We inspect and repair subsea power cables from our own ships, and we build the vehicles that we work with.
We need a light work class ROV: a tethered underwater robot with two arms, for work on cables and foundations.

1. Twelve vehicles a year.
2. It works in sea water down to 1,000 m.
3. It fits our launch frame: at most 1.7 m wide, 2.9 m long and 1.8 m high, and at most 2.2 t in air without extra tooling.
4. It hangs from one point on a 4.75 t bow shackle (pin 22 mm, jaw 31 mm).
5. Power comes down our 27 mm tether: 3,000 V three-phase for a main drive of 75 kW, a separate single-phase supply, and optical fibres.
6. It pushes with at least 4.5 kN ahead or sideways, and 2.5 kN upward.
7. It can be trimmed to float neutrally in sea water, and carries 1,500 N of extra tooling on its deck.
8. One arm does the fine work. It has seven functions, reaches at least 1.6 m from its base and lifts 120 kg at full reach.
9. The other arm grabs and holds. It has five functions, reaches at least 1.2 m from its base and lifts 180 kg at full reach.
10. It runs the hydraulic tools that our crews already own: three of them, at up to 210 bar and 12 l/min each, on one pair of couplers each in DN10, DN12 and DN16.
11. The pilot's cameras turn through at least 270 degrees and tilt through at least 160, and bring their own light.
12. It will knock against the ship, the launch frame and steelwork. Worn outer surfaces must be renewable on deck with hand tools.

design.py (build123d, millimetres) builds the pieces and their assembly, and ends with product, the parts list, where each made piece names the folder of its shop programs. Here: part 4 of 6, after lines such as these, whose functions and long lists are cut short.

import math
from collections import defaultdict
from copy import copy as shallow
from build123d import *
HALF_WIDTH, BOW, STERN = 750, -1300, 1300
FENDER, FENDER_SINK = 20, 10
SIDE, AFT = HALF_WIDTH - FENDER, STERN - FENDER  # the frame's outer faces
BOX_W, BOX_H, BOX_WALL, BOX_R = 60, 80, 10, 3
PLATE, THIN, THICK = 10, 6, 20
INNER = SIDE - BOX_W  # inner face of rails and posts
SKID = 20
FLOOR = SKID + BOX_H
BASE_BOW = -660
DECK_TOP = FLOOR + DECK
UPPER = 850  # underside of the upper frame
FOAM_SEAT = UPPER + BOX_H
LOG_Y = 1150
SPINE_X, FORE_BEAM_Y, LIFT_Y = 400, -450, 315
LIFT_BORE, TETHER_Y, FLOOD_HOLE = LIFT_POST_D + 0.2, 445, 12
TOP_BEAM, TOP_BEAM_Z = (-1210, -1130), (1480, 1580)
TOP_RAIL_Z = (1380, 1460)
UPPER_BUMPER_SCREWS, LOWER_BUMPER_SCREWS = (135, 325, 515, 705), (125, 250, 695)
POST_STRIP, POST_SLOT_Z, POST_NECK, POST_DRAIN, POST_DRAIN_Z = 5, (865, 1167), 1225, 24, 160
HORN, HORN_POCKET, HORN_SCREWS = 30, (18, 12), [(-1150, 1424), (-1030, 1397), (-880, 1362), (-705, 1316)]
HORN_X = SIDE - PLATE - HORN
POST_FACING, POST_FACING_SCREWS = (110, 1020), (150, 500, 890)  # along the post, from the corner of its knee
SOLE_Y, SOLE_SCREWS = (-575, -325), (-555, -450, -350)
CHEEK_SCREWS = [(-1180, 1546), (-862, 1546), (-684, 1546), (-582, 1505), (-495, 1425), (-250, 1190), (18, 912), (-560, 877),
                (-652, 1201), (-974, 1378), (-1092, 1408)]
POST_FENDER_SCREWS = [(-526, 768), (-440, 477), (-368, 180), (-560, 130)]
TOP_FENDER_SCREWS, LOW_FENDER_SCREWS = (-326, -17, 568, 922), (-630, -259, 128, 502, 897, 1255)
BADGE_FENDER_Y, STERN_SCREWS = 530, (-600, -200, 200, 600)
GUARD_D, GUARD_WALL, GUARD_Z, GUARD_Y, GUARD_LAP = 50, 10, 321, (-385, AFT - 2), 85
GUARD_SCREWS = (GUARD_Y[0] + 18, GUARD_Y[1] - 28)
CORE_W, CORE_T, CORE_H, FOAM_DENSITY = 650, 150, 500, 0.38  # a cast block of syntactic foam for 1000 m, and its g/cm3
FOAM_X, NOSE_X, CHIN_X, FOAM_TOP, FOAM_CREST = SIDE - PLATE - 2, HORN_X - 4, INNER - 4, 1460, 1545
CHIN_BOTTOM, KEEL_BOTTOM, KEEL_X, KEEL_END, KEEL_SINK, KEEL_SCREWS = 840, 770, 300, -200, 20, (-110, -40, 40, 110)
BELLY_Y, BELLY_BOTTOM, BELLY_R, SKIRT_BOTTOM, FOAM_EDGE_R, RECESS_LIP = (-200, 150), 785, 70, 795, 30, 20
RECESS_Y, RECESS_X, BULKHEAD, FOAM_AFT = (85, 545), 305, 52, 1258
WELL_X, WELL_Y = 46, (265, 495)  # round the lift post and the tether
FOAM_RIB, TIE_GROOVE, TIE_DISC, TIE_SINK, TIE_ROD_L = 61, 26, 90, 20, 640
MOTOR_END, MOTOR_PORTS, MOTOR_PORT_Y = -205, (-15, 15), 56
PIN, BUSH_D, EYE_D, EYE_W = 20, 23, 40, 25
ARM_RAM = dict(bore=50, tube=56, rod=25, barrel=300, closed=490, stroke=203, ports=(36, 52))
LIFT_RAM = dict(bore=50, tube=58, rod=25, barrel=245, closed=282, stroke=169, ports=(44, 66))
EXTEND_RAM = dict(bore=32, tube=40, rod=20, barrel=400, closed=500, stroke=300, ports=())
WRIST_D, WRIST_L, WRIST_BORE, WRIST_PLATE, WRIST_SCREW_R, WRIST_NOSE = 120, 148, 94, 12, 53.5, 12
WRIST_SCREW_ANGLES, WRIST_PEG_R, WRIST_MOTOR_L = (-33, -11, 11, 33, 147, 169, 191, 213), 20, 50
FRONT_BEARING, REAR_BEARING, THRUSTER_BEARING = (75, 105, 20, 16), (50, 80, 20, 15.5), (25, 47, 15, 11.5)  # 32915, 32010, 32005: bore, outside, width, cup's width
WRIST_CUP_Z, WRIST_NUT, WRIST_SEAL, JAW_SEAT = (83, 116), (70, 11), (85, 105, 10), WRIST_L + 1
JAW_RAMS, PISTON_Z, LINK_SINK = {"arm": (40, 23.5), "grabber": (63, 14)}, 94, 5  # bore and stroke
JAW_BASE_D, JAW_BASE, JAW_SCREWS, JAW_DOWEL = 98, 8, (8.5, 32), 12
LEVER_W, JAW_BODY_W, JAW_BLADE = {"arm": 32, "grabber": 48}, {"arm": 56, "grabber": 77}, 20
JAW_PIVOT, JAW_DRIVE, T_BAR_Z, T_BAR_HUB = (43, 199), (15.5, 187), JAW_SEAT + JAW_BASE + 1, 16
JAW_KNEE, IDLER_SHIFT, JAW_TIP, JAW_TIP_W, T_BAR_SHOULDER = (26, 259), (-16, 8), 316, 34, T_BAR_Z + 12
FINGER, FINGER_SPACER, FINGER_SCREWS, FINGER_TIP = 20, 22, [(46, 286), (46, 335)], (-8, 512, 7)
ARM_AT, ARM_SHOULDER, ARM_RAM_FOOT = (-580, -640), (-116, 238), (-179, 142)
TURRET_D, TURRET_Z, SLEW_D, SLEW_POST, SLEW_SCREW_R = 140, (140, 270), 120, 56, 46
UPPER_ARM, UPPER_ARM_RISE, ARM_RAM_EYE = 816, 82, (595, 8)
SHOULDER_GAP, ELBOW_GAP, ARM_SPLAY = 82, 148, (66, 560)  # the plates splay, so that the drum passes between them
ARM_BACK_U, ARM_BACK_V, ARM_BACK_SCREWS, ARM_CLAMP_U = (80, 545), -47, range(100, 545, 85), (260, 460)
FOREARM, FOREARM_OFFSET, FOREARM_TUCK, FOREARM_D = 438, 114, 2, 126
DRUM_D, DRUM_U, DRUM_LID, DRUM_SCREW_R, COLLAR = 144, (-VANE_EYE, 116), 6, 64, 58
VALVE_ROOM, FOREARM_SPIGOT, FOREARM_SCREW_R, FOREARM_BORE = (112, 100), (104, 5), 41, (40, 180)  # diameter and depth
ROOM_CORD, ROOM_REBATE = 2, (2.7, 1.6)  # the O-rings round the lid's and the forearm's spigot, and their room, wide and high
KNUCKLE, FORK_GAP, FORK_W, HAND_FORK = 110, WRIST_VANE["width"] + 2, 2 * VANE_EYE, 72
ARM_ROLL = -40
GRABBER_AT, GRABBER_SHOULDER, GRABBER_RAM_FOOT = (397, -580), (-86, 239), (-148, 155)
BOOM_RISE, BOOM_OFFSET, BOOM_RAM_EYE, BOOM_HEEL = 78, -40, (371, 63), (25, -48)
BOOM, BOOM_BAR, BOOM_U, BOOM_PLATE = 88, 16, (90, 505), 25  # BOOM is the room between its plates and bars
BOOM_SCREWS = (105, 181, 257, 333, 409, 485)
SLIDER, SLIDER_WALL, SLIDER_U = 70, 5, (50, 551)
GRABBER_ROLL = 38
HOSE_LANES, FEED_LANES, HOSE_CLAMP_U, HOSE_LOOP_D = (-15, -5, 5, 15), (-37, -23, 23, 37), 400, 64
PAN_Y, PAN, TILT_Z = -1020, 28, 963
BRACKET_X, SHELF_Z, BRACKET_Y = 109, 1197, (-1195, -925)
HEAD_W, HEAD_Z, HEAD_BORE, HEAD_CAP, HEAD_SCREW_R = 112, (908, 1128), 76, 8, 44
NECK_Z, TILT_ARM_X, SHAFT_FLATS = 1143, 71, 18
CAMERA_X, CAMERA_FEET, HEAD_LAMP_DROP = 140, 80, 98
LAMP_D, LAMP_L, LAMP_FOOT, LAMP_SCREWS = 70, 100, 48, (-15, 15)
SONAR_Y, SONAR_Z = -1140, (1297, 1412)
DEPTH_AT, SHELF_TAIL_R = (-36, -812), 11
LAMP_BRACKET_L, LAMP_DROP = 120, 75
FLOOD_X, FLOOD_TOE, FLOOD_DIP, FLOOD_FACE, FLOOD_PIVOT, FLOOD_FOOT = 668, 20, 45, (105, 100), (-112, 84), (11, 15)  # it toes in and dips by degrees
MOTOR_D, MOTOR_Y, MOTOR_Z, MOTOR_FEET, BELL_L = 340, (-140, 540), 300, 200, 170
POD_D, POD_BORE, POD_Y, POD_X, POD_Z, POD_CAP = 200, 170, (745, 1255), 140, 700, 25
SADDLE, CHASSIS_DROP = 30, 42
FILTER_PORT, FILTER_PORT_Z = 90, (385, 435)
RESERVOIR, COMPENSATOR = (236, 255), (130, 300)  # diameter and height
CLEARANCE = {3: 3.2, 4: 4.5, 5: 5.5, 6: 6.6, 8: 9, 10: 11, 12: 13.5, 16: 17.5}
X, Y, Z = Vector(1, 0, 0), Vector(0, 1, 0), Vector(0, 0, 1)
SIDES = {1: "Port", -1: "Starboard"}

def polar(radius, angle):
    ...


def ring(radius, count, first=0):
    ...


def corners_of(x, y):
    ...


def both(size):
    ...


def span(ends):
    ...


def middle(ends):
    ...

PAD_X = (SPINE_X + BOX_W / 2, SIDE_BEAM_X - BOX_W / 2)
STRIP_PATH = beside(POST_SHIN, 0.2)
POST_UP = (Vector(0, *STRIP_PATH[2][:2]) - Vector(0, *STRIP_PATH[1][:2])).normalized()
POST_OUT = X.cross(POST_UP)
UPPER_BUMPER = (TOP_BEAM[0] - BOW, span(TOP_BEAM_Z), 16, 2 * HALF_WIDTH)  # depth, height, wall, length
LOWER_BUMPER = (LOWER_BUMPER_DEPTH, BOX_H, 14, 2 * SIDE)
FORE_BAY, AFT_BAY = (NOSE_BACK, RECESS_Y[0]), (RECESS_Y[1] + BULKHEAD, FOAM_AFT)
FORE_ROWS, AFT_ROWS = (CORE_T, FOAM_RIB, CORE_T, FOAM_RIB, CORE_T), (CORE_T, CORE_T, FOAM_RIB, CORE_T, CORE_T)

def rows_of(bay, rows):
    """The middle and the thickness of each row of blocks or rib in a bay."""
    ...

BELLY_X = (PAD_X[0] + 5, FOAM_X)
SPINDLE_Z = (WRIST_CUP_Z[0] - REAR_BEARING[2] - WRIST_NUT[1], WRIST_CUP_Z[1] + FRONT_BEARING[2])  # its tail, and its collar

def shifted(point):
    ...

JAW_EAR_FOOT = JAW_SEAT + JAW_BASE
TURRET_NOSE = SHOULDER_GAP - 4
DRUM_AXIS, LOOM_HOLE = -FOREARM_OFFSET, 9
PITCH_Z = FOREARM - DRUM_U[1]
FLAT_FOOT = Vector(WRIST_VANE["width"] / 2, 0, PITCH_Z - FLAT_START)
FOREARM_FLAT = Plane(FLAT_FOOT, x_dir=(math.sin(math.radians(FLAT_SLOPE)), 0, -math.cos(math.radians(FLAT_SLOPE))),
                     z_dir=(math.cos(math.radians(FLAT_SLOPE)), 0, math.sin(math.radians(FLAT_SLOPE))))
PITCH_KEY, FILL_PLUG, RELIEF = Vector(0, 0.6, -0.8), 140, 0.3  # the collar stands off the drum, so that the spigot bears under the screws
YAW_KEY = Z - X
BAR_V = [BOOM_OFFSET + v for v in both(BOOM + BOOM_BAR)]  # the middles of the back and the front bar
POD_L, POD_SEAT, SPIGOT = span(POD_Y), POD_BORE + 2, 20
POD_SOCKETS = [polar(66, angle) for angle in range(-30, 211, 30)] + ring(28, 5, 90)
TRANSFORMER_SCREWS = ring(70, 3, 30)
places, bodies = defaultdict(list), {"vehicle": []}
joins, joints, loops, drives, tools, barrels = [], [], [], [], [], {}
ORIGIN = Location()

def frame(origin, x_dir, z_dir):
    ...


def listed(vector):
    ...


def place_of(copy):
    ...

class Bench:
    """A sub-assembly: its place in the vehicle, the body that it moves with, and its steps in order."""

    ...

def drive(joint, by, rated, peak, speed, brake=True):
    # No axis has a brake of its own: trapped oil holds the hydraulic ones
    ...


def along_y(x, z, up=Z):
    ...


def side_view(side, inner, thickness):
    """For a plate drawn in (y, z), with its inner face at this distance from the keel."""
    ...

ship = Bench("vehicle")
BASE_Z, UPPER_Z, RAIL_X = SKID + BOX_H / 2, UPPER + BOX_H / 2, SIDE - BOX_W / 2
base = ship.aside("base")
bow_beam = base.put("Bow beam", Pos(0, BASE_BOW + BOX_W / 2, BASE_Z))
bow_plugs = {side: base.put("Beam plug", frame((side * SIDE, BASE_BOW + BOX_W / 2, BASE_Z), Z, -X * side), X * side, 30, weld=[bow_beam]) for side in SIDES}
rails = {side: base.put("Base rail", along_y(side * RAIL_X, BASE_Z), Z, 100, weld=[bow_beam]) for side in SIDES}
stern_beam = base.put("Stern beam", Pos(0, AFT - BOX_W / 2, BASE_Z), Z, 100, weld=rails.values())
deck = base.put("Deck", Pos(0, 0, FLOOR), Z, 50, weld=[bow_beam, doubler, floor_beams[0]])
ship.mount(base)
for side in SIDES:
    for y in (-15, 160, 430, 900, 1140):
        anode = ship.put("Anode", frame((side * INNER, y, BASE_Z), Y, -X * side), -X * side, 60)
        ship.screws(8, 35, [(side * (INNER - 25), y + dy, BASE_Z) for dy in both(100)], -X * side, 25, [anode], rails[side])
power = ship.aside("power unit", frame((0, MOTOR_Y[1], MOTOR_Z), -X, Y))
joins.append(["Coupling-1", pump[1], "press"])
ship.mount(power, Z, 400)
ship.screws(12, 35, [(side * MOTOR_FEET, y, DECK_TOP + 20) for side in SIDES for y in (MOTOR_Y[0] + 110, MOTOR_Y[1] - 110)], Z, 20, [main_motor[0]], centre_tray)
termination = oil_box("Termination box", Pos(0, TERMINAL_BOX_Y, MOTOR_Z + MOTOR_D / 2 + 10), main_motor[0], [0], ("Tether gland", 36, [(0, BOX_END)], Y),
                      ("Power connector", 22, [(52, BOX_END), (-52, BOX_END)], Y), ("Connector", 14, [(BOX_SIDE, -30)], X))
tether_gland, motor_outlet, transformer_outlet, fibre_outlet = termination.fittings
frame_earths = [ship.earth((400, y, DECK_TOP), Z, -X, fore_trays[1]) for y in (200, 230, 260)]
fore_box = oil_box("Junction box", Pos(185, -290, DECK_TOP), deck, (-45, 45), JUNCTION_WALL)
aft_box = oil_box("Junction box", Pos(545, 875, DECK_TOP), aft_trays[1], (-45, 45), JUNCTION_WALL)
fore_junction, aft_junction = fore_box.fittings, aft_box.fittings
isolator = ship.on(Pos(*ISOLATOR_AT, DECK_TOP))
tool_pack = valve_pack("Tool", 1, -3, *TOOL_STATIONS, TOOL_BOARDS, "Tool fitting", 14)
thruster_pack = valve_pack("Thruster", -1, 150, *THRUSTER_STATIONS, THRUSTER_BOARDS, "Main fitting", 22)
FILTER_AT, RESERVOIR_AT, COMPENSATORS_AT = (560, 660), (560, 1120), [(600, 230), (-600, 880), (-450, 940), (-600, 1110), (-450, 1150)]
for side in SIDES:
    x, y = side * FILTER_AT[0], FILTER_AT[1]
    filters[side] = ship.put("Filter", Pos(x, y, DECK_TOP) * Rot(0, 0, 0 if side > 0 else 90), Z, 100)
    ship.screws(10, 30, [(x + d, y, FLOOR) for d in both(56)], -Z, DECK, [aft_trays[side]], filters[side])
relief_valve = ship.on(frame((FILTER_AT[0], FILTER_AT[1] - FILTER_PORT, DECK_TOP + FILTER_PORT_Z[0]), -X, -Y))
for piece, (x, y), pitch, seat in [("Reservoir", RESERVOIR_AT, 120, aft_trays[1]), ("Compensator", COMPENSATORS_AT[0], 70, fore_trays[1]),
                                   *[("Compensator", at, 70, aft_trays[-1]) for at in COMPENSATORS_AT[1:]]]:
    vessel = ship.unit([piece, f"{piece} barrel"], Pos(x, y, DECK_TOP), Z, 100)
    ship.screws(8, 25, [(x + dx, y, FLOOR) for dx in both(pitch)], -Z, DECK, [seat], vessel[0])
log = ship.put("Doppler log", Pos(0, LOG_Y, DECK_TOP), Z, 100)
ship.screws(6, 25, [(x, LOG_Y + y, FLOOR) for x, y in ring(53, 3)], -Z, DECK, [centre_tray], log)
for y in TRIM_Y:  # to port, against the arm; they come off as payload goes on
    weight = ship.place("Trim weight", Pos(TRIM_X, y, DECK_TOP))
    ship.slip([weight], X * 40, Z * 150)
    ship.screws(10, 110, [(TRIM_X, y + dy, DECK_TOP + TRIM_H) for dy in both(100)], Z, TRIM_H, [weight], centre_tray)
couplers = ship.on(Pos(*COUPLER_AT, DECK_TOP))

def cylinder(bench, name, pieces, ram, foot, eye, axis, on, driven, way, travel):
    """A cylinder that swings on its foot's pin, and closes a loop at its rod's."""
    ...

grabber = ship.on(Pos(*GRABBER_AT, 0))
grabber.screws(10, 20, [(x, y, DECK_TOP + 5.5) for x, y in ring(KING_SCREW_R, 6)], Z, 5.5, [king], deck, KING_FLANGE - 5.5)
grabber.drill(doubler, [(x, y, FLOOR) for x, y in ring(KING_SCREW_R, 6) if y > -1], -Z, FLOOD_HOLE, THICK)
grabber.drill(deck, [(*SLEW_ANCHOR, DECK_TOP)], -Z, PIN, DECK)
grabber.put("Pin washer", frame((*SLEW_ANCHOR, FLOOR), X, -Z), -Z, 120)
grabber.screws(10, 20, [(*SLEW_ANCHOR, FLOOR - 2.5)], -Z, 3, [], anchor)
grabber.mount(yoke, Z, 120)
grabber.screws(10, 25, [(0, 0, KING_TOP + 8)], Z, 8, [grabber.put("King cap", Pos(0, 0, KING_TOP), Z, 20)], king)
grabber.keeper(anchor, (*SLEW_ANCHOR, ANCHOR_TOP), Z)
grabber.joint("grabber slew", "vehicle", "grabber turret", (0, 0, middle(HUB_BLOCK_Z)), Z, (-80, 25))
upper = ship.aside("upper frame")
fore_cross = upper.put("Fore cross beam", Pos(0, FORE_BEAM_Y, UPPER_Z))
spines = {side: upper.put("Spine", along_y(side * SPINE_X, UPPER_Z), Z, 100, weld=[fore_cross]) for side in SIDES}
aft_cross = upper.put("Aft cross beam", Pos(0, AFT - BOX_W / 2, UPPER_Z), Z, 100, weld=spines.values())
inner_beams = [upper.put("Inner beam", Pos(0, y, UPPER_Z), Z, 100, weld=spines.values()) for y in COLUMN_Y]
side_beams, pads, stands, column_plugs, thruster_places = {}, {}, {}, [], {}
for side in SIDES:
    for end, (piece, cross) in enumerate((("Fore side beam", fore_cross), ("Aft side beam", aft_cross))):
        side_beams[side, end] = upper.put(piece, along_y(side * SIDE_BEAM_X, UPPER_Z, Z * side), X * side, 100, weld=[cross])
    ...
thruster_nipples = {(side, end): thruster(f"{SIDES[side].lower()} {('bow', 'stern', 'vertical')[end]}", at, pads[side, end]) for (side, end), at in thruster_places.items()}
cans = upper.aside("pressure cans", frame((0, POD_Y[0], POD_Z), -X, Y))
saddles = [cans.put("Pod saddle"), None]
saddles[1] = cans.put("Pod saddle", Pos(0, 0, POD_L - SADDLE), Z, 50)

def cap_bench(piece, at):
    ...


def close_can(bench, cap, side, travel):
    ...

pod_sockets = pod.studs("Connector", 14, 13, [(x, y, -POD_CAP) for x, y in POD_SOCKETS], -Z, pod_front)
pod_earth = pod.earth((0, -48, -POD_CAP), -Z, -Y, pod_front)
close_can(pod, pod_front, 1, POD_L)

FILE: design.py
can, can_front = cap_bench("Transformer cap", Pos(POD_X, 0, 0))
can_sockets = can.studs("Power connector", 22, 19, [(x, y, -POD_CAP) for x, y in POD_SOCKETS[3:6:2]], -Z, can_front)
can_fill = can.nipple((0, -12, -POD_CAP), -Z, can_front, POD_CAP + SPIGOT)
can_earth = can.earth((0, -48, -POD_CAP), -Z, -Y, can_front)
can.screws(10, 30, [(x, y, SPIGOT + 12) for x, y in TRANSFORMER_SCREWS], Z, 12, [can.put("Transformer", Pos(0, 0, SPIGOT), Z, 20)], can_front)
close_can(can, can_front, -1, POD_L)
for side in SIDES:
    close_can(*cap_bench("Pod blank cap", frame((-side * POD_X, 0, POD_L), X, -Z)), side, 40)
upper.mount(cans, -Z, 800)
for y, beam, saddle in zip((POD_Y[0] + SADDLE / 2, POD_Y[1] - SADDLE / 2), (inner_beams[1], aft_cross), saddles):
    upper.screws(10, 35, [(x, y, UPPER + BOX_WALL) for x in (-215, 0, 215)], Z, BOX_WALL, [beam], saddle, BOX_H - BOX_WALL)

ship.mount(upper, Z, 700)
for x, y, seat, plug in column_plugs:
    ship.screws(12, 25, [(x + dx, y, FLOOR - BOX_WALL) for dx in both(30)], -Z, BOX_WALL, [seat], plug, BOX_H - BOX_WALL)

# ---------------------------------------------------------------- side frames, TIG welded, and the top beam
outer_plates, aft_plates, rear_posts, post_caps, post_strips, post_plugs = {}, {}, {}, {}, {}, {}
POST_FACES = {side: frame((side * RAIL_X, *STRIP_PATH[1][:2]), POST_UP, POST_OUT) for side in SIDES}  # on the back of the strip
REAR_POST_Y = AFT - BOX_H / 2
for side, name in SIDES.items():
    out = X * side
    wall = ship.aside(f"{name.lower()} side frame")
    outer = outer_plates[side] = wall.put("Post outer plate", side_view(side, SIDE - PLATE, PLATE))
    sole = wall.put("Post sole", Pos(side * RAIL_X, 0, FLOOR), -out, 50, weld=[outer])
    post_caps[side] = wall.put("Post cap", Pos(side * RAIL_X, 0, TOP_BEAM_Z[0] - THICK), -out, 50, weld=[outer])
    post_plugs[side] = [wall.put("Beam plug", POST_FACES[side] * Pos(u, 0, 0) * Rot(180, 0, 0), -out, 50, weld=[outer]) for u in POST_FACING_SCREWS]
    inner = wall.put("Post inner plate", side_view(side, INNER, PLATE), -out, 50, weld=[sole])
    post_strips[side] = wall.put("Post strip", Pos(side * RAIL_X, 0, 0), -out, 80, weld=[outer, inner])
    aft_plates[side] = wall.put("Aft plate", side_view(side, SIDE - PLATE, PLATE), out, 50, weld=[outer])
    rear_posts[side] = wall.put("Rear post", frame((side * RAIL_X, REAR_POST_Y, 0), Z, -Y), -Z, 50, weld=[aft_plates[side]])
    plug = wall.put("Beam plug", frame((side * RAIL_X, REAR_POST_Y, FLOOR), Y, Z), -Z, 30, weld=[rear_posts[side]])
    ship.mount(wall, out, 200)
    for ys, foot in ((SOLE_SCREWS, sole), ([REAR_POST_Y + dy for dy in both(30)], plug)):
        ship.screws(12, 25, [(side * RAIL_X, y, FLOOR - BOX_WALL) for y in ys], -Z, BOX_WALL, [rails[side]], foot, BOX_H - BOX_WALL)
    for end, (ys, plate) in enumerate((((-400, -320, -240), outer), ((700, 950, 1180), aft_plates[side]))):
        ship.screws(8, 20, [(side * (SIDE - PLATE - BOX_WALL), y, UPPER_Z) for y in ys], -out, BOX_WALL, [side_beams[side, end]], plate, BOX_W - BOX_WALL, True)
    horn_block = ship.put(f"{name} horn", side_view(side, HORN_X, HORN), -out, 60)
    ship.screws(8, 30, [(side * SIDE, *spot) for spot in HORN_SCREWS], out, PLATE, [outer], horn_block, washer=True)
top_beam = ship.put("Top beam", Pos(0, middle(TOP_BEAM), middle(TOP_BEAM_Z)), Z, 120)
for side in SIDES:
    ship.screws(12, 25, [(side * RAIL_X, y, TOP_BEAM_Z[0] + BOX_WALL) for y in (-1177, -1153)], Z, BOX_WALL, [top_beam], post_caps[side], span(TOP_BEAM_Z) - BOX_WALL)

# ---------------------------------------------------------------- buoyancy, bonded with epoxy and lowered over the lift post
foam = ship.aside("buoyancy")
nose, tie_rod_y = foam.put("Foam nose"), []


def lay_bay(before, lid, bay, rows):
    """Rows of blocks and ribs, each bonded to the one before, under their lid."""
    laid = []
    for y, row in rows_of(bay, rows):
        piece, xs = ("Foam core block", both(CORE_W)[::-1]) if row == CORE_T else ("Foam rib", [0])
        before = [foam.put(piece, Pos(x, y, FOAM_SEAT), Y, 50, glue=before[k:k + 1] if len(before) == len(xs) else before) for k, x in enumerate(xs)]
        laid.append(before)
        tie_rod_y.extend([y] * (row == FOAM_RIB))
    return laid, foam.put(lid, way=Z, travel=50, glue=[copy for row in laid for copy in row])


fore_rows, fore_lid = lay_bay([nose], "Foam fore lid", FORE_BAY, FORE_ROWS)
waists = [foam.put("Foam waist", frame((0, middle(RECESS_Y), (FOAM_SEAT + FOAM_TOP) / 2), X * side, Z * side), Y, 50, glue=[before])
          for side, before in zip(SIDES, fore_rows[-1])]
bulkhead = foam.put("Foam bulkhead", frame((0, AFT_BAY[0], 0), X, -Y), Y, 50, glue=waists)
aft_rows, aft_lid = lay_bay([bulkhead], "Foam aft lid", AFT_BAY, AFT_ROWS)
for k, (side, name) in enumerate(SIDES.items()):
    foam.put("Foam quarter", along_y(side * CORE_W, (FOAM_SEAT + FOAM_TOP) / 2, X * side), X * side, 50, glue=[bulkhead, aft_lid, aft_rows[0][k]])
    foam.put(f"{name} foam brow", way=-Y, travel=50, glue=[nose])
    foam_cheek = foam.put(f"{name} foam side", along_y(side * CORE_W, 0, X), X * side, 50, glue=[fore_lid, nose, fore_rows[2][k], fore_rows[4][k]])
    foam.put("Foam belly", Pos(side * middle(BELLY_X), middle(BELLY_Y), BELLY_BOTTOM), -Z, 50, glue=[fore_rows[2][k], fore_rows[4][k], foam_cheek])
    foam.put("Foam aft filler", Pos(side * middle(PAD_X), 730, SKIRT_BOTTOM), -Z, 50, glue=[aft_rows[0][k], aft_rows[1][k]])
for size, y, above in (("short", -290, fore_rows[0]), ("deep", 68, fore_rows[4]), ("short", 615, aft_rows[0]), ("long", 1005, aft_rows[3])):
    foam.put(f"Foam {size} filler", Pos(0, y, FOAM_SEAT), -Z, 50, glue=above)
ship.mount(foam, Z, 850)
keel = ship.put("Foam keel", way=-Z, travel=85)
ship.screws(8, 70, [(x, FORE_BEAM_Y, KEEL_BOTTOM + KEEL_SINK) for x in KEEL_SCREWS], -Z, UPPER - KEEL_BOTTOM - KEEL_SINK, [keel], fore_cross, KEEL_SINK, True)
for side in SIDES:
    for y in tie_rod_y:
        tie, seat = ship.on(Pos(side * SPINE_X, y, 0)), FOAM_TOP - TIE_SINK
        tie.drill(spines[side], [(0, 0, UPPER)], Z, CLEARANCE[16], BOX_H)
        tie.put("Tie rod", Pos(0, 0, FOAM_TOP + 8), Z, TIE_ROD_L + 10)
        tie.slip([tie.place("Lock nut", frame((0, 0, UPPER), X, -Z))], -Z * 24, Y * math.copysign(120, LIFT_Y - y))
        tie.put("Tie disc", Pos(0, 0, seat), Z, 50)
        tie.put("Lock nut", Pos(0, 0, seat + THIN), Z, 50)
stern_rail = ship.put("Stern rail", Pos(0, AFT - THICK / 2, middle(TOP_RAIL_Z)), Y, 50)


# ---------------------------------------------------------------- fenders
def fender_screws(fender, spots, out, into, backing=()):
    grip = FENDER - FENDER_SINK + PLATE * len(backing)
    ship.screws(8, 35 if backing else 20, [Vector(spot) + out * (FENDER - FENDER_SINK) for spot in spots], out, grip, [fender, *backing], into, FENDER_SINK, True)


for side, name in SIDES.items():
    out, x, at = X * side, side * SIDE, side_view(side, SIDE, FENDER)
    cheek = ship.put(f"{name} cheek guard", at, out, 30)
    fender_screws(cheek, [(x, *spot) for spot in CHEEK_SCREWS], out, outer_plates[side])
    ship.drill(cheek, [(x, *spot) for spot in HORN_SCREWS], out, *HORN_POCKET)  # over the heads of the horn's screws
    fender_screws(ship.put(f"{name} post fender", at, out, 30), [(x, *spot) for spot in POST_FENDER_SCREWS], out, outer_plates[side])
    fender = ship.put(f"{name} top fender", at, out, 30)
    fender_screws(fender, [(x, y, 1430) for y in TOP_FENDER_SCREWS], out, aft_plates[side])
    fender_screws(fender, [(x, AFT - 12, 1430)], out, stern_rail, [aft_plates[side]])
    fender_screws(ship.put(f"{name} badge fender", at, out, 30), [(x, y, UPPER_Z) for y in (BADGE_FENDER_Y + 30, 1060, 1250)], out, aft_plates[side])
    fender = ship.put("Low fender", along_y(x, BASE_Z, out), out, 30)
    fender_screws(fender, [(x, LOW_FENDER_SCREWS[0], BASE_Z)], out, bow_plugs[side])
    fender_screws(fender, [(x, y, BASE_Z) for y in LOW_FENDER_SCREWS[1:]], out, rails[side])
    corner = side * (HALF_WIDTH + INNER) / 2
    fender = ship.put("Corner fender", frame((corner, AFT, 0), Z, Y), Y, 30)
    fender_screws(fender, [(corner, AFT, z) for z in (200, 500, 800)], Y, rear_posts[side])
    fender_screws(fender, [(corner, AFT, 1398)], Y, stern_rail)
    guard = ship.put("Guard tube", along_y(side * (HALF_WIDTH - GUARD_D / 2), GUARD_Z, out), out, 60)
    for y, post in zip(GUARD_SCREWS, (outer_plates[side], rear_posts[side])):
        ship.screws(8, 20, [(side * (HALF_WIDTH - 8), y, GUARD_Z)], out, FENDER - 8, [guard], post, 9)
    skid = ship.put("Skid", along_y(side * RAIL_X, SKID, -Z), -Z, 30)
    fender_screws(skid, [(side * RAIL_X, y, SKID) for y in (-500, 50, 650, 1180)], -Z, rails[side])
    shin, grip = ship.on(POST_FACES[side]), POST_STRIP + FENDER - FENDER_SINK
    facing = shin.put("Post facing", Pos(0, 0, POST_STRIP), Z, 30)
    for u, plug in zip(POST_FACING_SCREWS, post_plugs[side]):
        shin.screws(8, 30, [(u, 0, grip)], Z, grip, [facing, post_strips[side]], plug, FENDER_SINK, True)
for z, beam in ((BASE_Z, stern_beam), (UPPER_Z, aft_cross), (middle(TOP_RAIL_Z), stern_rail)):
    fender_screws(ship.put("Stern fender", frame((0, AFT, z), X, Y), Y, 30), [(x, AFT, z) for x in STERN_SCREWS], Y, beam)
for piece, (depth, _, wall, _), y, z, xs, beam in (("Upper bumper", UPPER_BUMPER, TOP_BEAM[0], middle(TOP_BEAM_Z), UPPER_BUMPER_SCREWS, top_beam),
                                                   ("Lower bumper", LOWER_BUMPER, BASE_BOW, BASE_Z, LOWER_BUMPER_SCREWS, bow_beam)):
    ship.screws(10, 30, [(side * x, y - wall, z) for side in SIDES for x in xs], -Y, wall, [ship.put(piece, Pos(0, y, z), -Y, 100)], beam, depth - wall, True)


# ---------------------------------------------------------------- wrist and jaws
WRIST_CAMERA_AT = Pos(0, 0, 66) * Rot(0, 0, 140)


def wrist(name, at, fixed, roll, force, peak):
    """Housing, bearings, motor and jaw cylinder. Returns the bench, the housing, the hand's bench and the jaw body."""
    spun, pushed = f"{name} hand", f"{name} jaw piston"
    bench = Bench(f"{name} wrist", at, fixed)
    housing, hand = bench.put("Wrist housing"), bench.on(Rot(0, 0, roll), spun)
    spindle = hand.aside(f"{name} wrist spindle")
    ram = spindle.unit([f"{name.title()} jaw cylinder {part}" for part in ("barrel", "rod")], parts=(spun, pushed))
    front = spindle.unit(["Front wrist bearing cup", "Front wrist bearing cone"], Pos(0, 0, WRIST_CUP_Z[1]), -Z, 90, (fixed, spun))
    bench.mount(spindle, Z, 100)
    rear = hand.unit(["Rear wrist bearing cup", "Rear wrist bearing cone"], frame((0, 0, WRIST_CUP_Z[0]), X, -Z), -Z, 90, (fixed, spun))
    for cup, cone in (front, rear):
        joins.extend([[cup, housing, "press"], [cone, ram[0], "press"]])
    hand.drill(hand.put("Wrist nut", Pos(0, 0, SPINDLE_Z[0]), -Z, 70), [(0, 0, SPINDLE_Z[0])], Z, REAR_BEARING[0], WRIST_NUT[1], True)
    bench.put("Wrist seal", frame((0, 0, WRIST_L), X, -Z), Z, 40, press=[housing])
    if name == "arm":
        bench.put("Wrist camera", WRIST_CAMERA_AT, Z, 130, clamp=[housing])
    sealed = bench.aside(f"{name} wrist motor")
    motor = [sealed.place("Wrist motor"), hand.place("Wrist motor shaft")]
    sealed.step(motor)
    sealed.put("Wrist O ring", Pos(0, 0, WRIST_MOTOR_L - 10), Z, 35)
    bench.mount(sealed, -Z, 80)
    body = hand.put(f"{name.title()} jaw body", way=Z, travel=40)
    hand.screws(8, 20, [(x, y, JAW_EAR_FOOT) for x, y in corners_of(*JAW_SCREWS)], Z, JAW_BASE, [body], ram[0])
    bench.joint(f"{name} wrist roll", fixed, spun, (0, 0, JAW_SEAT), Z)
    drive(f"{name} wrist roll", motor, 170, 205, 210)  # 80 cm3 gives 267 N m at 210 bar before losses
    bench.joint(f"{name} jaw", spun, pushed, (0, 0, JAW_SEAT), Z, (0, JAW_RAMS[name][1]), "slide")
    drive(f"{name} jaw", ram, force, peak, 15)
    return bench, housing, hand, body


DOWELS = {"arm": (30, 55), "grabber": (45, 80)}  # lengths of the drive pins and the pivots


def jaw_dowel(bench, length, spot, into, body=None):
    bench.put(f"Dowel {JAW_DOWEL}x{length}", frame((-length / 2, *spot), Y, X), X, length + 20, body, press=[into])


def jaw_levers(name, hand, ears, piece, swing):
    """Two levers on the T bar go into the jaw body together, and the pivots are pressed in."""
    pushed, sides = f"{name} jaw piston", []
    bench = hand.aside(f"{name} jaw drive")
    bar = bench.put("T bar", body=pushed)
    bench.drill(bar, [(0, 0, T_BAR_Z)], Z, 16, T_BAR_HUB + 4, True)
    for number, turn in ((1, 0), (2, 180)):
        body = f"{name} lever {number}"
        pinned = bench.aside(body, Rot(0, 0, turn), body)
        lever = pinned.put(piece, frame((0, 0, 0), Y, X))
        jaw_dowel(pinned, DOWELS[name][0], JAW_DRIVE, lever)
        bench.on(Rot(0, 0, turn)).mount(pinned, Y, 30)
        pinned.joint(body, hand.body, body, (0, *JAW_PIVOT), -X, (0, swing))
        pinned.loop([pushed, body], (0, *JAW_DRIVE), X, type="slot", along=listed(pinned.way(Y)))
        sides.append((hand.on(Rot(0, 0, turn)), body, lever))
    hand.mount(bench, Z, 80)
    for half, _, _ in sides:
        jaw_dowel(half, DOWELS[name][1], JAW_PIVOT, ears)
    return sides


def close_wrist(bench, plate, housing):
    bench.screws(6, 25, [(*polar(WRIST_SCREW_R, angle), -WRIST_PLATE) for angle in WRIST_SCREW_ANGLES], -Z, WRIST_PLATE, [plate], housing)


def link_frame(pin, rise):
    return frame((0, *pin), Vector(0, -math.cos(math.radians(rise)), math.sin(math.radians(rise))), X)


# ---------------------------------------------------------------- seven-function arm
arm = ship.on(Pos(*ARM_AT, 0))
slew = arm.unit(["Slew actuator foot", "Slew actuator case"], way=Z, travel=50, parts=(None, "arm turret"))
arm.screws(12, 25, [(x, y, DECK_TOP + 12) for x, y in corners_of(58, 58)], Z, 12, [slew[0]], deck)
arm.joint("arm slew", "vehicle", "arm turret", (0, 0, TURRET_Z[0]), Z, (-70, 170))
drive("arm slew", slew[:2], 1200, 1500, 30)
turret = arm.on(body="arm turret")
arm_turret = turret.put("Arm turret", way=Z, travel=140)
turret.screws(10, 35, [(x, y, TURRET_Z[1] + 16) for x, y in ring(SLEW_SCREW_R, 8, 22.5)], Z, 16.3, [turret.put("Turret lid", Pos(0, 0, TURRET_Z[1]), Z, 20)], slew[1])
for side in SIDES:
    turret.put("Pin bush", frame((side * TURRET_NOSE / 2, *ARM_SHOULDER), Y, X * side), X * side, 15, press=[arm_turret])
UPPER_ARM_FRAME = link_frame(ARM_SHOULDER, UPPER_ARM_RISE)
channel = arm.aside("upper arm", UPPER_ARM_FRAME, "upper arm")
arm_back = channel.put("Upper arm back", frame((0, ARM_BACK_V, 0), X, Y))
arm_plates = {side: channel.put(f"{name} upper arm plate", frame((0, 0, 0), -Y * side, Z * side), Z * side, 20) for side, name in SIDES.items()}
for side, plate in arm_plates.items():
    splay = Vector(ARM_SPLAY[1] - ARM_SPLAY[0], 0, side * (ELBOW_GAP - SHOULDER_GAP) / 2).normalized()
    out, bend = splay.cross(Y) * side, Vector(ARM_SPLAY[0], ARM_BACK_V + PLATE / 2, side * SHOULDER_GAP / 2)
    channel.screws(6, 25, [bend + splay * (u - ARM_SPLAY[0]) + out * PLATE for u in ARM_BACK_SCREWS], out, PLATE, [plate], arm_back)
for u in ARM_CLAMP_U:
    channel.on(frame((u, ARM_BACK_V, 0), X, -Y)).hose_clamp(arm_back)
upper_arm = arm.on(UPPER_ARM_FRAME, "upper arm")
upper_arm.mount(channel, X, 120)
upper_arm.pin("Arm pin", 0, 0)
shoulder_ram = cylinder(arm, "arm cylinder", ["Arm cylinder barrel", "Arm cylinder rod"], ARM_RAM, Vector(0, *ARM_RAM_FOOT),
                        (UPPER_ARM_FRAME * Pos(*ARM_RAM_EYE)).position, X, "arm turret", "upper arm", -Y, 80)
turret.put(f"Dowel {PIN}x80", frame((-40, *ARM_RAM_FOOT), Y, X), X, 90, press=[arm_turret])
upper_arm.pin("Arm rod pin", *ARM_RAM_EYE)
upper_arm.joint("arm shoulder", "arm turret", "upper arm", (0, 0, 0), Z, (UPPER_ARM_RISE - 88, UPPER_ARM_RISE + 32))
drive("arm shoulder", shoulder_ram, 3700, 3900, 30)  # with the upper arm level, where the load asks most; it falls to 2000 at the lowest

FOREARM_FRAME = link_frame(tuple((UPPER_ARM_FRAME * Pos(UPPER_ARM, 0, 0)).position)[1:], -90 - FOREARM_TUCK)
forearm = arm.aside("forearm", FOREARM_FRAME, "forearm")
elbow_housing = forearm.put("Elbow housing")


def vane_actuator(bench, kind, at, key, seat, turns):
    """The case is keyed and pressed into its seat; the shaft's square lies as the frame of what it turns."""
    case = bench.place(f"{kind} actuator case", frame(at.position, key, at.z_axis.direction))
    shaft = turns.place(f"{kind} actuator shaft")
    bench.step([case, shaft], at.z_axis.direction, ELBOW_GAP + 10)
    joins.append([case, seat, "press"])
    return [case, shaft]


elbow_axis = upper_arm.on(Pos(UPPER_ARM, 0, 0))
elbow = vane_actuator(forearm, "Elbow", ORIGIN, X - Y, elbow_housing, elbow_axis)
PITCH_AXIS, YAW_AXIS = Pos(FOREARM, DRUM_AXIS, 0), frame((KNUCKLE, 0, 0), X, -Y)
shank = forearm.aside("forearm shank", frame((DRUM_U[1], DRUM_AXIS, 0), Z, X))
knuckle = forearm.aside("wrist knuckle", PITCH_AXIS, "arm knuckle")
forearm_body = shank.put("Forearm")

pitch = vane_actuator(shank, "Wrist", frame((0, 0, PITCH_Z), Y, X), PITCH_KEY, forearm_body, knuckle)
shank.drill(forearm_body, [FLAT_FOOT + FOREARM_FLAT.x_dir * FILL_PLUG], -FOREARM_FLAT.z_dir, 12, 50)
shank.studs("Gallery plug", 22, 19, [FLAT_FOOT + FOREARM_FLAT.x_dir * FILL_PLUG], FOREARM_FLAT.z_dir, forearm_body)
shank.put("Forearm O ring", Pos(0, 0, RELIEF - ROOM_REBATE[1] / 2), -Z, 15)
forearm.mount(shank, X, 20)
room = forearm.on(frame((DRUM_U[0], DRUM_AXIS, 0), Y, -X))
room.screws(10, 90, [(x, y, -VALVE_ROOM[1]) for x, y in ring(FOREARM_SCREW_R, 6, 30)], Z, span(DRUM_U) - VALVE_ROOM[1] - FOREARM_SPIGOT[1], [elbow_housing], forearm_body)
servo_valves = room.put("Servo valve block", Pos(0, 0, -VALVE_ROOM[1]), Z, 110)
room.screws(5, 65, [(x, 0, 55 - VALVE_ROOM[1]) for x in both(42)], Z, 55, [servo_valves], elbow_housing, 25)
room.put("Valve room O ring", Pos(0, 0, -ROOM_REBATE[1] / 2), Z, 15)
room.screws(5, 16, [(x, y, DRUM_LID) for x, y in ring(DRUM_SCREW_R, 12, 15)], Z, DRUM_LID, [room.put("Valve room lid", way=Z, travel=20)], elbow_housing)

knuckle_body, yaw_axis = knuckle.put("Wrist knuckle"), knuckle.on(YAW_AXIS, "arm wrist")
yaw = vane_actuator(knuckle, "Wrist", YAW_AXIS, YAW_KEY, knuckle_body, yaw_axis)
arm_wrist, housing, hand, ears = wrist("arm", knuckle.at * frame((KNUCKLE + HAND_FORK, 0, 0), Z, X), "arm wrist", ARM_ROLL, 9000, 9900)  # the jaw gets 105 bar
fork = arm_wrist.put("Hand fork", way=-Z, travel=20)
close_wrist(arm_wrist, fork, housing)
for half, lever_body, crank in jaw_levers("arm", hand, ears, "Jaw crank", 47):
    body = lever_body.replace("lever", "jaw")
    jaw = half.put("Parallel jaw", way=Z, travel=40, body=body)
    jaw_dowel(half, DOWELS["arm"][1], JAW_KNEE, jaw, body)
    half.joint(f"{body} knee", lever_body, body, (0, *JAW_KNEE), X, (0, 47))
    for side, name in SIDES.items():
        link, face = f"{body} {name.lower()} link", side * JAW_BODY_W["arm"] / 2
        half.put("Jaw link", side_view(side, abs(face) + 0.15, 4), X * side, 10, link)
        half.link_screw((face, *shifted(JAW_PIVOT)), X * side, ears)
        half.on(body=body).link_screw((face, *shifted(JAW_KNEE)), X * side, jaw)
        half.joint(link, hand.body, link, (face, *shifted(JAW_PIVOT)), -X, (0, 47))
        half.loop([link, body], (face, *shifted(JAW_KNEE)), X)
tools.append({"on": jaw, "at": listed(hand.point(0, 0, JAW_TIP - 20)), "payload_kg": 120})
knuckle.mount(arm_wrist, X, 100)
yaw_axis.drive_pin("Wrist drive pin", fork, 0)
forearm.mount(knuckle, X, 100)
forearm.on(PITCH_AXIS, "arm knuckle").drive_pin("Wrist drive pin", knuckle_body, 0)
arm.mount(forearm, -Y, 200)
elbow_axis.drive_pin("Elbow drive pin", arm_plates[1], 125)
forearm.joint("arm elbow", "upper arm", "forearm", (0, 0, 0), -Z, (0, 270))
knuckle.joint("arm wrist pitch", "forearm", "arm knuckle", (0, 0, 0), -Z, (-90, 90), after={"arm elbow": 60})
knuckle.joint("arm wrist yaw", "arm knuckle", "arm wrist", (KNUCKLE, 0, 0), Y, (-90, 90))
drive("arm elbow", elbow[::-1], 1300, 1600, 45)
drive("arm wrist pitch", pitch, 620, 750, 60)
drive("arm wrist yaw", yaw, 620, 750, 60)

# ---------------------------------------------------------------- five-function grabber: the boom
BOOM_FRAME = link_frame(GRABBER_SHOULDER, BOOM_RISE)
boom = grabber.aside("boom", BOOM_FRAME, "grabber boom")
bore, boom_bars = boom.on(Pos(0, BOOM_OFFSET, 0)), []
for side, name in SIDES.items():
    plate = boom.put(f"{name} boom plate", Pos(0, 0, BOOM / 2 if side > 0 else -BOOM / 2 - BOOM_PLATE), *(Z * side, 20) * (side < 0))
    for k, (piece, out) in enumerate((("Boom back bar", -Y), ("Boom front bar", Y))):
        if side > 0:
            boom_bars.append(bore.put(piece, frame(out * BOOM / 2, X, out), -Z, 20))
        boom.screws(8, 35, [(u, BAR_V[k], side * (BOOM / 2 + BOOM_PLATE - 4)) for u in BOOM_SCREWS], Z * side, BOOM_PLATE - 4, [plate], boom_bars[k], 4)
for w in both(sum(FEED_LANES[2:])):
    bore.on(frame((HOSE_CLAMP_U, -BOOM / 2 - BOOM_BAR, w), X, -Y)).hose_clamp(boom_bars[0])
for out in (Y, -Y, Z, -Z):
    bore.slip([bore.place("Wear pad", frame(out * BOOM / 2, X, out))], -out * 6, X * 320)
inner_boom = bore.aside("inner boom", body="grabber slider")
slider = inner_boom.put("Slider")
WRIST_ON_SLIDER = frame((SLIDER_U[1] + WRIST_PLATE, 0, 0), Z, X)
end_plate = inner_boom.put("Slider end plate", WRIST_ON_SLIDER, X, 20, weld=[slider])
grabber_wrist, housing, hand, ears = wrist("grabber", inner_boom.at * WRIST_ON_SLIDER, "grabber slider", GRABBER_ROLL, 52000, 58000)
for spaced, (half, lever_body, stem) in enumerate(jaw_levers("grabber", hand, ears, "Jaw stem", 28)[::-1]):
    half, cheek, grip = half.on(body=lever_body), LEVER_W["grabber"] / 2, FINGER + FINGER_SPACER * spaced
    for side in SIDES:
        spacers = [half.put("Finger spacer", frame((side * cheek, *spot), Y, X * side), X * side, 30) for spot in FINGER_SCREWS * spaced]
        finger = half.put("Finger", side_view(side, cheek + FINGER_SPACER * spaced, FINGER), X * side, 30)
        half.screws(12, (40, 60)[spaced], [(side * (cheek + grip), *spot) for spot in FINGER_SCREWS], X * side, grip, [finger], stem)
tools.append({"on": finger, "at": listed(hand.point(0, 0, 400)), "payload_kg": 180})
inner_boom.mount(grabber_wrist, X, 20)
close_wrist(inner_boom.on(WRIST_ON_SLIDER), end_plate, housing)
boom.mount(inner_boom, X, 480)
extension = boom.unit(["Extension cylinder barrel", "Extension cylinder rod"], Pos(*BOOM_HEEL), -X, 600, (None, "grabber slider"))
boom.pin("Boom pin", *BOOM_HEEL)
boom.on(Pos(*BOOM_HEEL), "grabber slider").pin("Slider pin", EXTEND_RAM["closed"], 0)
boom.joint("grabber extension", "grabber boom", "grabber slider", (BOOM_U[1], BOOM_OFFSET, 0), X, (0, EXTEND_RAM["stroke"]), "slide", after={"grabber shoulder": 45})
drive("grabber extension", extension, 10000, 16000, 100)
raised = grabber.on(BOOM_FRAME, "grabber boom")
raised.mount(boom, X, 80)
raised.on(Rot(180, 0, 0)).pin("Boom pin", 0, 0)
lift_ram = cylinder(grabber, "lift cylinder", ["Lift cylinder barrel", "Lift cylinder rod"], LIFT_RAM, Vector(0, *GRABBER_RAM_FOOT),
                    (BOOM_FRAME * Pos(*BOOM_RAM_EYE)).position, X, "grabber turret", "grabber boom", -Y, 80)
grabber.on(frame((0, 0, 0), Y, X), "grabber turret").pin("Ram foot pin", *GRABBER_RAM_FOOT)
for side in SIDES:
    raised.put("Rod spacer", frame((*BOOM_RAM_EYE, side * BOOM / 2), X, -Z * side), Y, 60)
raised.pin("Boom rod pin", *BOOM_RAM_EYE, "Rod pin washer")
raised.joint("grabber shoulder", "grabber turret", "grabber boom", (0, 0, 0), Z, (BOOM_RISE - 85, BOOM_RISE + 20))
drive("grabber shoulder", lift_ram, 3100, 3550, 25)  # with the boom level, where the load asks most; less toward the ends


# ---------------------------------------------------------------- camera head, lamps and sensors
def fit_lamp(bench, at, plate, grip):
    """at: the lamp's own frame, with its foot on the plate."""
    here = bench.on(at)
    here.screws(6, 16, [(LAMP_FOOT + grip, 0, z) for z in LAMP_SCREWS], X, grip, [plate], here.unit(["Lamp", "Lamp window"], ORIGIN, -X, 30)[0])
    return here


bracket = ship.aside("camera bracket")
bracket_top = bracket.put("Bracket top", Pos(0, 0, TOP_BEAM_Z[0] - PLATE))
bracket_sides = {side: bracket.put("Bracket side", side_view(side, BRACKET_X, THIN), X * side, 20, weld=[bracket_top]) for side in SIDES}
shelf = bracket.put("Bracket shelf", way=-Z, travel=60, weld=bracket_sides.values())
bracket_lamps = {side: fit_lamp(bracket, frame((side * (BRACKET_X + THIN + LAMP_FOOT), -950, 1246), -X * side, -Y), bracket_sides[side], THIN) for side in SIDES}
bracket.screws(8, 20, [(*DEPTH_AT, SHELF_Z + POST_STRIP)], Z, POST_STRIP, [shelf], bracket.put("Depth sensor", Pos(*DEPTH_AT, SHELF_Z), -Z, 20))

head = bracket.aside("pan and tilt", Pos(0, PAN_Y, 0) * Rot(0, 0, PAN), "pan head")
head_housing = head.put("Head housing")
pan_motor = head.unit(["Pan gearmotor", "Pan gearmotor shaft"], ORIGIN, Z, 115, (None, "vehicle"))
tilt_motor = head.unit(["Tilt gearmotor", "Tilt gearmotor shaft"], frame((0, 0, TILT_Z), -Y, X), X, 140, (None, "tilt head"))
for at, body in [(Pos(0, 0, HEAD_Z[1]), "vehicle"),
                 *[(frame((side * HEAD_W / 2, 0, TILT_Z), Y, X * side), "tilt head") for side in SIDES]]:
    capped = head.aside(f"head cap {len(places['Head cap']) + 1}", at)
    cap = capped.put("Head cap")
    outer_ring, _ = capped.unit(["Head bearing outer ring", "Head bearing inner ring"], Pos(0, 0, -14), -Z, 15, (None, body))
    joins.append([outer_ring, cap, "press"])
    capped.put("Shaft seal", frame((0, 0, HEAD_CAP), X, -Z), Z, 10, press=[cap])
    gasket = head.on(at).put("Head gasket", Pos(0, 0, -0.1), Z, 50)
    head.on(at).mount(capped, Z, 50)
    head.on(at).screws(5, 16, [(x, y, HEAD_CAP) for x, y in ring(HEAD_SCREW_R, 4, 45)], Z, HEAD_CAP, [cap, gasket], head_housing)
head_socket, = head.studs("Connector", 14, 20, [(0, 0, HEAD_Z[0])], -Z, head_housing)
head_fill = head.nipple((0, 25, HEAD_Z[0]), -Z, head_housing, 32)
neck = head.put("Pan neck", way=Z, travel=20, body="vehicle")
head.on(body="vehicle").screws(10, 45, [(0, 0, SHELF_Z - 11)], Z, SHELF_Z - 11 - NECK_Z - 14, [neck], pan_motor[1], 11)
tilting = head.on(Pos(0, 0, TILT_Z), "tilt head")
head_lamps, cameras = {}, {}
for side, piece in ((1, "Zoom camera"), (-1, "Low light camera")):
    out = X * side
    tilt_arm = tilting.put("Tilt arm", side_view(side, TILT_ARM_X, THIN), out, 15)
    tilting.put("Pin washer", frame((side * (TILT_ARM_X + THIN), 0, 0), Y, out), out, 10)
    tilting.screws(10, 20, [(side * (TILT_ARM_X + THIN + 2.5), 0, 0)], out, 2.8, [], tilt_motor[1])
    cameras[side] = tilting.on(frame((side * CAMERA_X, 0, 0), -out, -Y))
    case = cameras[side].unit([piece, f"{piece} window"], ORIGIN, -X, 30)[0]
    tilting.screws(6, 16, [(side * TILT_ARM_X, y, 0) for y in both(2 * CAMERA_FEET)], -out, THIN, [tilt_arm], case)
    head_lamps[side] = fit_lamp(tilting, frame((side * (TILT_ARM_X + THIN + LAMP_FOOT), -35, -HEAD_LAMP_DROP), -out, -Y), tilt_arm, THIN)
bracket.mount(head, -Z, 150)
bracket.screws(6, 20, [(x, PAN_Y + y, SHELF_Z + POST_STRIP) for x, y in ring(22, 4, 45)], Z, POST_STRIP, [shelf], neck)
head.joint("camera pan", "vehicle", "pan head", (0, 0, HEAD_Z[1]), Z, (-150 - PAN, 150 - PAN))
head.joint("camera tilt", "pan head", "tilt head", (0, 0, TILT_Z), X, (-90, 90))
drive("camera pan", pan_motor[::-1], 40, 60, 30, False)
drive("camera tilt", tilt_motor, 40, 60, 30, False)
ship.mount(bracket, -Y, 450)
ship.screws(10, 20, [(x, middle(TOP_BEAM) + y, TOP_BEAM_Z[0] - PLATE) for x, y in corners_of(80, 13)], -Z, PLATE, [bracket_top], top_beam)
ship.screws(8, 25, [(x, SONAR_Y + 38, TOP_BEAM_Z[0]) for x in both(70)], Z, PLATE, [bracket_top], ship.put("Sonar", Pos(0, SONAR_Y, 0), -Y, 300))

frame_lamps = []
for (x, y, z), up, seat, beam, shines in [((-608, -1103, TOP_BEAM_Z[0]), Z, -45, top_beam, -X), ((48, AFT - 60, FOAM_TOP), -Z, 50, stern_rail, X)]:
    at = frame((x, y, z), Y, up)
    holder = ship.aside(f"lamp {len(frame_lamps) + 1}", at)
    lamp_bracket = holder.put("Lamp bracket")
    frame_lamps.append(fit_lamp(holder, frame((-35 * (up == -Z), -LAMP_FOOT, -LAMP_DROP), Y, shines), lamp_bracket, POST_STRIP))
    ship.on(at).mount(holder, -Z, 30)
    ship.on(at).screws(6, 16, [(seat, dy, -POST_STRIP) for dy in (27, 45)], -Z, POST_STRIP, [lamp_bracket], beam)
flood_lamps = {side: ship.on(Pos(side * FLOOD_X, AFT - THICK / 2, FOAM_TOP) * Rot(0, 0, -side * FLOOD_TOE)) for side in SIDES}
for side, seat in flood_lamps.items():
    stirrup = seat.unit(["Flood lamp", "Flood lamp window"], way=Z, travel=30)[0]
    seat.screws(10, 35, [(0, 0, FLOOD_FOOT[1])], Z, FLOOD_FOOT[1], [stirrup], stern_rail)


# ================================================================ cables and hoses
# Rails, all fed down the tether. The stop button is on the pilot's desk: it opens the surface contactors, which stops the
# pump and every axis, and all valves spring to neutral.
#   3000 V 3 phase 18 A   tether > termination box > main motor
#   3000 V 1 phase 1 A    termination box > transformer
#   110 V 10 A            transformer > DC supply in the pod
#   24 V 40 A             DC supply, fused outlets > valve packs, junction boxes, cameras, pan and tilt, sonar, sensors, arm
#   earth                 tether > termination box > frame > transformer can and pod, each on a screw of its own
#   oil 250 bar 160 l/min pump > port filter > both valve packs > starboard filter > reservoir > pump; case drains > reservoir
#                         port filter's inlet > relief valve, 280 bar > starboard filter's outlet
#                         the pump gives 220 l/min at lower pressure; four thrusters at their rated torque take 210 l/min at 185 bar
#   oil 0.7 bar           compensators > thruster housings, main motor, valve pack lids, boxes, transformer can, camera head
#                         reservoir > a drain hose to each arm > both wrist housings, the arm's valve room and its forearm
# Drivers and inputs; all nodes hang on the multiplexer's RS485, and its two fibres run up the tether.
#   6 thruster motors: 12 coils on the thruster pack's board, two hoses each
#   grabber's 5 axes, 3 pairs of couplers, arm supply and the isolating valve's pilot: 20 coils on the tool pack's two boards, two hoses each
#   arm's 7 axes and resolvers: servo valves in the slew actuator and in the forearm, on the arm lead
#   pan and tilt: drivers and encoders in the gearmotors, on the head lead
#   8 lamps: the pod's board > fore and aft junction box > a lead each
#   cameras, sonar, depth sensor and Doppler log: a pod socket each; oil level: aft junction box
cables = []
BLUE, HOSE, TUBE, EARTH = "#1f6fd6 plastic", "black rubber", "#b9b4ac plastic", "#3c9a3c plastic"
TIP = {"Connector": 62, "Power connector": 70, "Tool fitting": 68, "Main fitting": 75, "Feed fitting": 80, "Tube nipple": 18, "Tether gland": 70}


def lead(d, finish, *stops):
    """A cable through stops, or plain points of the vehicle; it runs smoothly where no way is given. The last stop's way points out of its port."""
    stops = [stop if isinstance(stop[0], str) else ship.stop(stop) for stop in stops]
    chords = [(b[1] - a[1]).normalized() for a, b in zip(stops, stops[1:])]
    ways = [way or (before + after).normalized() for (_, _, way), before, after in zip(stops, chords[:1] + chords, chords + chords[-1:])]
    ways[-1] = -stops[-1][2] if stops[-1][2] else ways[-1]
    cables.append({"d": d, "finish": finish, "through": [[body, listed(point), listed(way)] for (body, point, _), way in zip(stops, ways)]})


def tip(fitting, body="vehicle"):
    piece, at = place_of(fitting)
    return ship.on(at, body).stop((0, 0, TIP[piece]), Z)


def moved(route, by, side=1):
    return [(side * (x + by[0]), y + by[1], z + by[2]) for x, y, z in route]


def vessel_port(at, size, k):
    d, height = size
    return ship.stop((at[0] - d / 3, at[1] + k * d / 5, DECK_TOP + height + d / 8), -X)


def filter_port(side, way, k):
    return ship.stop(Vector(side * FILTER_AT[0], FILTER_AT[1], DECK_TOP + FILTER_PORT_Z[k]) + way * FILTER_PORT, way)


def motor_port(side, end, k):
    return ship.on(thruster_places[side, end]).stop((MOTOR_PORTS[k], MOTOR_PORT_Y, MOTOR_END + 22), Y)


# ---------------------------------------------------------------- power and signals
sockets = [tip(socket) for socket in pod_sockets]
lead(27, "#e8d11c plastic", tip(tether_gland), *[ship.stop((0, TETHER_Y, z), Z) for z in (640, UPPER, FOAM_TOP)], (0, 470, 1760), (0, 570, 1950), (0, 1000, 2150), (0, STERN, 2260))
lead(16, HOSE, tip(motor_outlet), ship.stop((52, MOTOR_Y[1] - 110, 533), -Y))
lead(12, HOSE, tip(transformer_outlet), (-70, 450, 600), (-105, 540, 730), tip(can_sockets[0]))
lead(12, HOSE, tip(can_sockets[1]), (-120, 560, 790), (0, 530, 800), (110, 570, 785), sockets[4])
lead(5, EARTH, termination.earths[1], (240, 200, 440), (325, 200, 180), frame_earths[0])
lead(5, EARTH, can_earth, (-110, 680, 590), (100, 600, 490), (290, 380, 300), (330, 240, 160), frame_earths[1])
lead(5, EARTH, pod_earth, (155, 690, 580), (230, 600, 470), (305, 390, 290), (335, 270, 160), frame_earths[2])
lead(8, "#e8d11c plastic", tip(fibre_outlet), (215, 230, 560), (215, 480, 640), sockets[7])
lead(11, BLUE, sockets[6], (240, 500, 730), (420, 250, 760), (570, 60, 720), tip(tool_pack.socket))
lead(11, BLUE, sockets[2], (40, 560, 715), (-200, 500, 700), (-480, 330, 740), (-580, 200, 715), tip(thruster_pack.socket))
lead(11, BLUE, sockets[8], (225, 590, 600), (250, 650, 440), (290, 830, 260), (340, 800, 180), tip(aft_junction[0]))
lead(8, BLUE, sockets[0], (110, 590, 600), (170, 640, 510), (130, 900, 490), (30, LOG_Y - 20, 420), ship.stop((0, LOG_Y, DECK_TOP + 205), Z))
lead(11, BLUE, sockets[1], (60, 500, 690), (70, 100, 680), (20, -230, 520), (-10, -225, 260), tip(fore_junction[5]))
lead(8, BLUE, tip(aft_junction[1]), (360, 850, 210), (385, 1000, 380), (425, 1075, 405), vessel_port(RESERVOIR_AT, RESERVOIR, -1))
flood_leads = {side: [seat.stop((0, FLOOD_PIVOT[0] + 70, FLOOD_PIVOT[1] - 4), Y), *moved([(630, 1275, 1535), (570, 1250, 1515), (480, 1130, 1475), (280, 900, 1470)], (0, 0, 0), side)]
               for side, seat in flood_lamps.items()}
for k, top in enumerate((flood_leads[1], [frame_lamps[1].stop((0, 0, 7 - LAMP_L), -Z), (0, 1000, 1500), (10, 820, 1475)], flood_leads[-1])):
    lead(6, BLUE, *top, (24 - 24 * k, 680, 1472), ship.stop((24 - 24 * k, WELL_Y[1] + 16, FOAM_TOP + 25), -Y),
         *[ship.stop((24 - 24 * k, WELL_Y[1] - 9, z), -Z) for z in (FOAM_TOP, 830)], *moved([(160, 520, 660), (250, 640, 380), (300, 860, 230)], (0, 9 * k, 9 * k)),
         tip(aft_junction[2 + k]))

# The leads of the bow run down a laced sleeve, and their spare length hangs in a coil under the foam.
SLEEVE = [(10, -715, 1125), (52, -680, 840)]
DROP = [(25, -675, 700), (0, -650, 540), (60, -625, 465), (150, -605, 540), (170, -590, 660), (90, -575, 730)]
COIL = [(-10, -560, 660), (-45, -545, 530), (45, -530, 465), (130, -515, 560), (120, -480, 670)]
lead(88, "black fabric", *SLEEVE)
bow_leads = [  # from the device to the sleeve, and where it is plugged in
    ([cameras[1].stop((0, 0, -160), -Z), (30, -775, 1010), (25, -795, 1110), (20, -770, 1185)], sockets[9]),
    ([cameras[-1].stop((0, 0, -160), -Z), (-215, -860, 1030), (-130, -800, 1170), (-40, -750, 1195)], sockets[10]),
    ([ship.stop((0, SONAR_Y + 175, middle(SONAR_Z)), Y), (15, -880, 1310), (15, -780, 1230)], sockets[11]),
    ([ship.stop((*DEPTH_AT, SHELF_Z - 118), -Z), (-55, -785, 1040), (-76, -772, 1100), (-35, -755, 1175)], sockets[12]),
    ([bracket_lamps[1].stop((0, 0, 7 - LAMP_L), -Z), (180, -790, 1225), (110, -750, 1195)], tip(fore_junction[0])),
    ([bracket_lamps[-1].stop((0, 0, 7 - LAMP_L), -Z), (-140, -790, 1235), (-55, -745, 1205)], tip(fore_junction[1])),
    ([frame_lamps[0].stop((0, 0, 7 - LAMP_L), -Z), (-500, -968, 1440), (-380, -975, 1495), (80, -975, 1520), (136, -985, 1460), (135, -985, 1370), (132, -900, 1305), (60, -780, 1230)],
     tip(fore_junction[2])),
]
for k, (head_end, far_end) in enumerate(bow_leads):
    dx, dy = polar(20, 360 * k / len(bow_leads))
    trunk = [(130, -250, 690), (130, 250, 700), (130, 520, 700)] if k < 4 else [(30, -450, 620), (0, -385, 400), (-8, -335, 240)]
    lead(11, BLUE, *head_end, *moved(SLEEVE, (dx, dy, 0)), *moved(DROP + COIL * (k % 2), (dx, dy, dx / 2)), *moved(trunk, (dx / 2, 0, dy)), far_end)
HANGING = [(-40, -900, 720), (0, -790, 660), (85, -660, 690), (100, -520, 720)]
lead(11, BLUE, tip(head_socket, "pan head"), *HANGING, (150, -250, 720), (150, 520, 730), sockets[13])
for k, side in enumerate(SIDES):
    lead(8, BLUE, head_lamps[side].stop((0, 0, 7 - LAMP_L), -Z), (side * 110 - 60, -820, 810), *moved([(-10, -740, 700), *DROP[1:], (-5, -470, 620), (-8, -335, 330)], (-14, 25 * k, 0)),
         tip(fore_junction[3 + k]))

# ---------------------------------------------------------------- main oil circuit
PUMP_PORT = (125, MOTOR_Y[1] + BELL_L + 240, MOTOR_Z)


def over(fitting, toward, radius):
    """The top of a hose's bend above an upright fitting, where it heads in this direction."""
    return ship.stop(tip(fitting)[1] + (Z + toward.normalized()) * radius, toward)


def against(stop):
    return stop[0], stop[1], -stop[2]


lead(50, HOSE, vessel_port(RESERVOIR_AT, RESERVOIR, 0), ship.stop((445, RESERVOIR_AT[1], 399.5), -X), ship.stop(PUMP_PORT, X))
lead(36, HOSE, ship.stop(moved([PUMP_PORT], (0, 0, 0), -1)[0], -X), ship.stop((-245, 935, 420), (0, -0.25, 1)), ship.stop((-125, 870, 545), (1, -0.45, 0)), (180, 700, 520),
     filter_port(1, -X, 0))
lead(28, HOSE, filter_port(1, -Y, 1), (530, 350, 640), against(over(tool_pack.feed, Y, 90)), tip(tool_pack.feed))
lead(28, HOSE, filter_port(1, -X, 1), (300, 610, 550), (0, 570, 565), (-270, 450, 650), against(over(thruster_pack.feed, X + 2 * Y, 90)), tip(thruster_pack.feed))
lead(28, HOSE, tip(thruster_pack.back), over(thruster_pack.back, Y - X / 4, 90), (-555, 400, 630), filter_port(-1, -Y, 1))
lead(28, HOSE, tip(tool_pack.back), over(tool_pack.back, Y - X / 2, 100), (250, 400, 660), (0, 600, 530), (-300, 655, 545), filter_port(-1, X, 1))
lead(36, HOSE, filter_port(-1, X, 0), ship.stop((-350, 660, 500), X), ship.stop((-225, 785, 505), Y), ship.stop((-225, 980, 510), Y), (-80, 1140, 500), (250, 1167, 425),
     vessel_port(RESERVOIR_AT, RESERVOIR, 1))
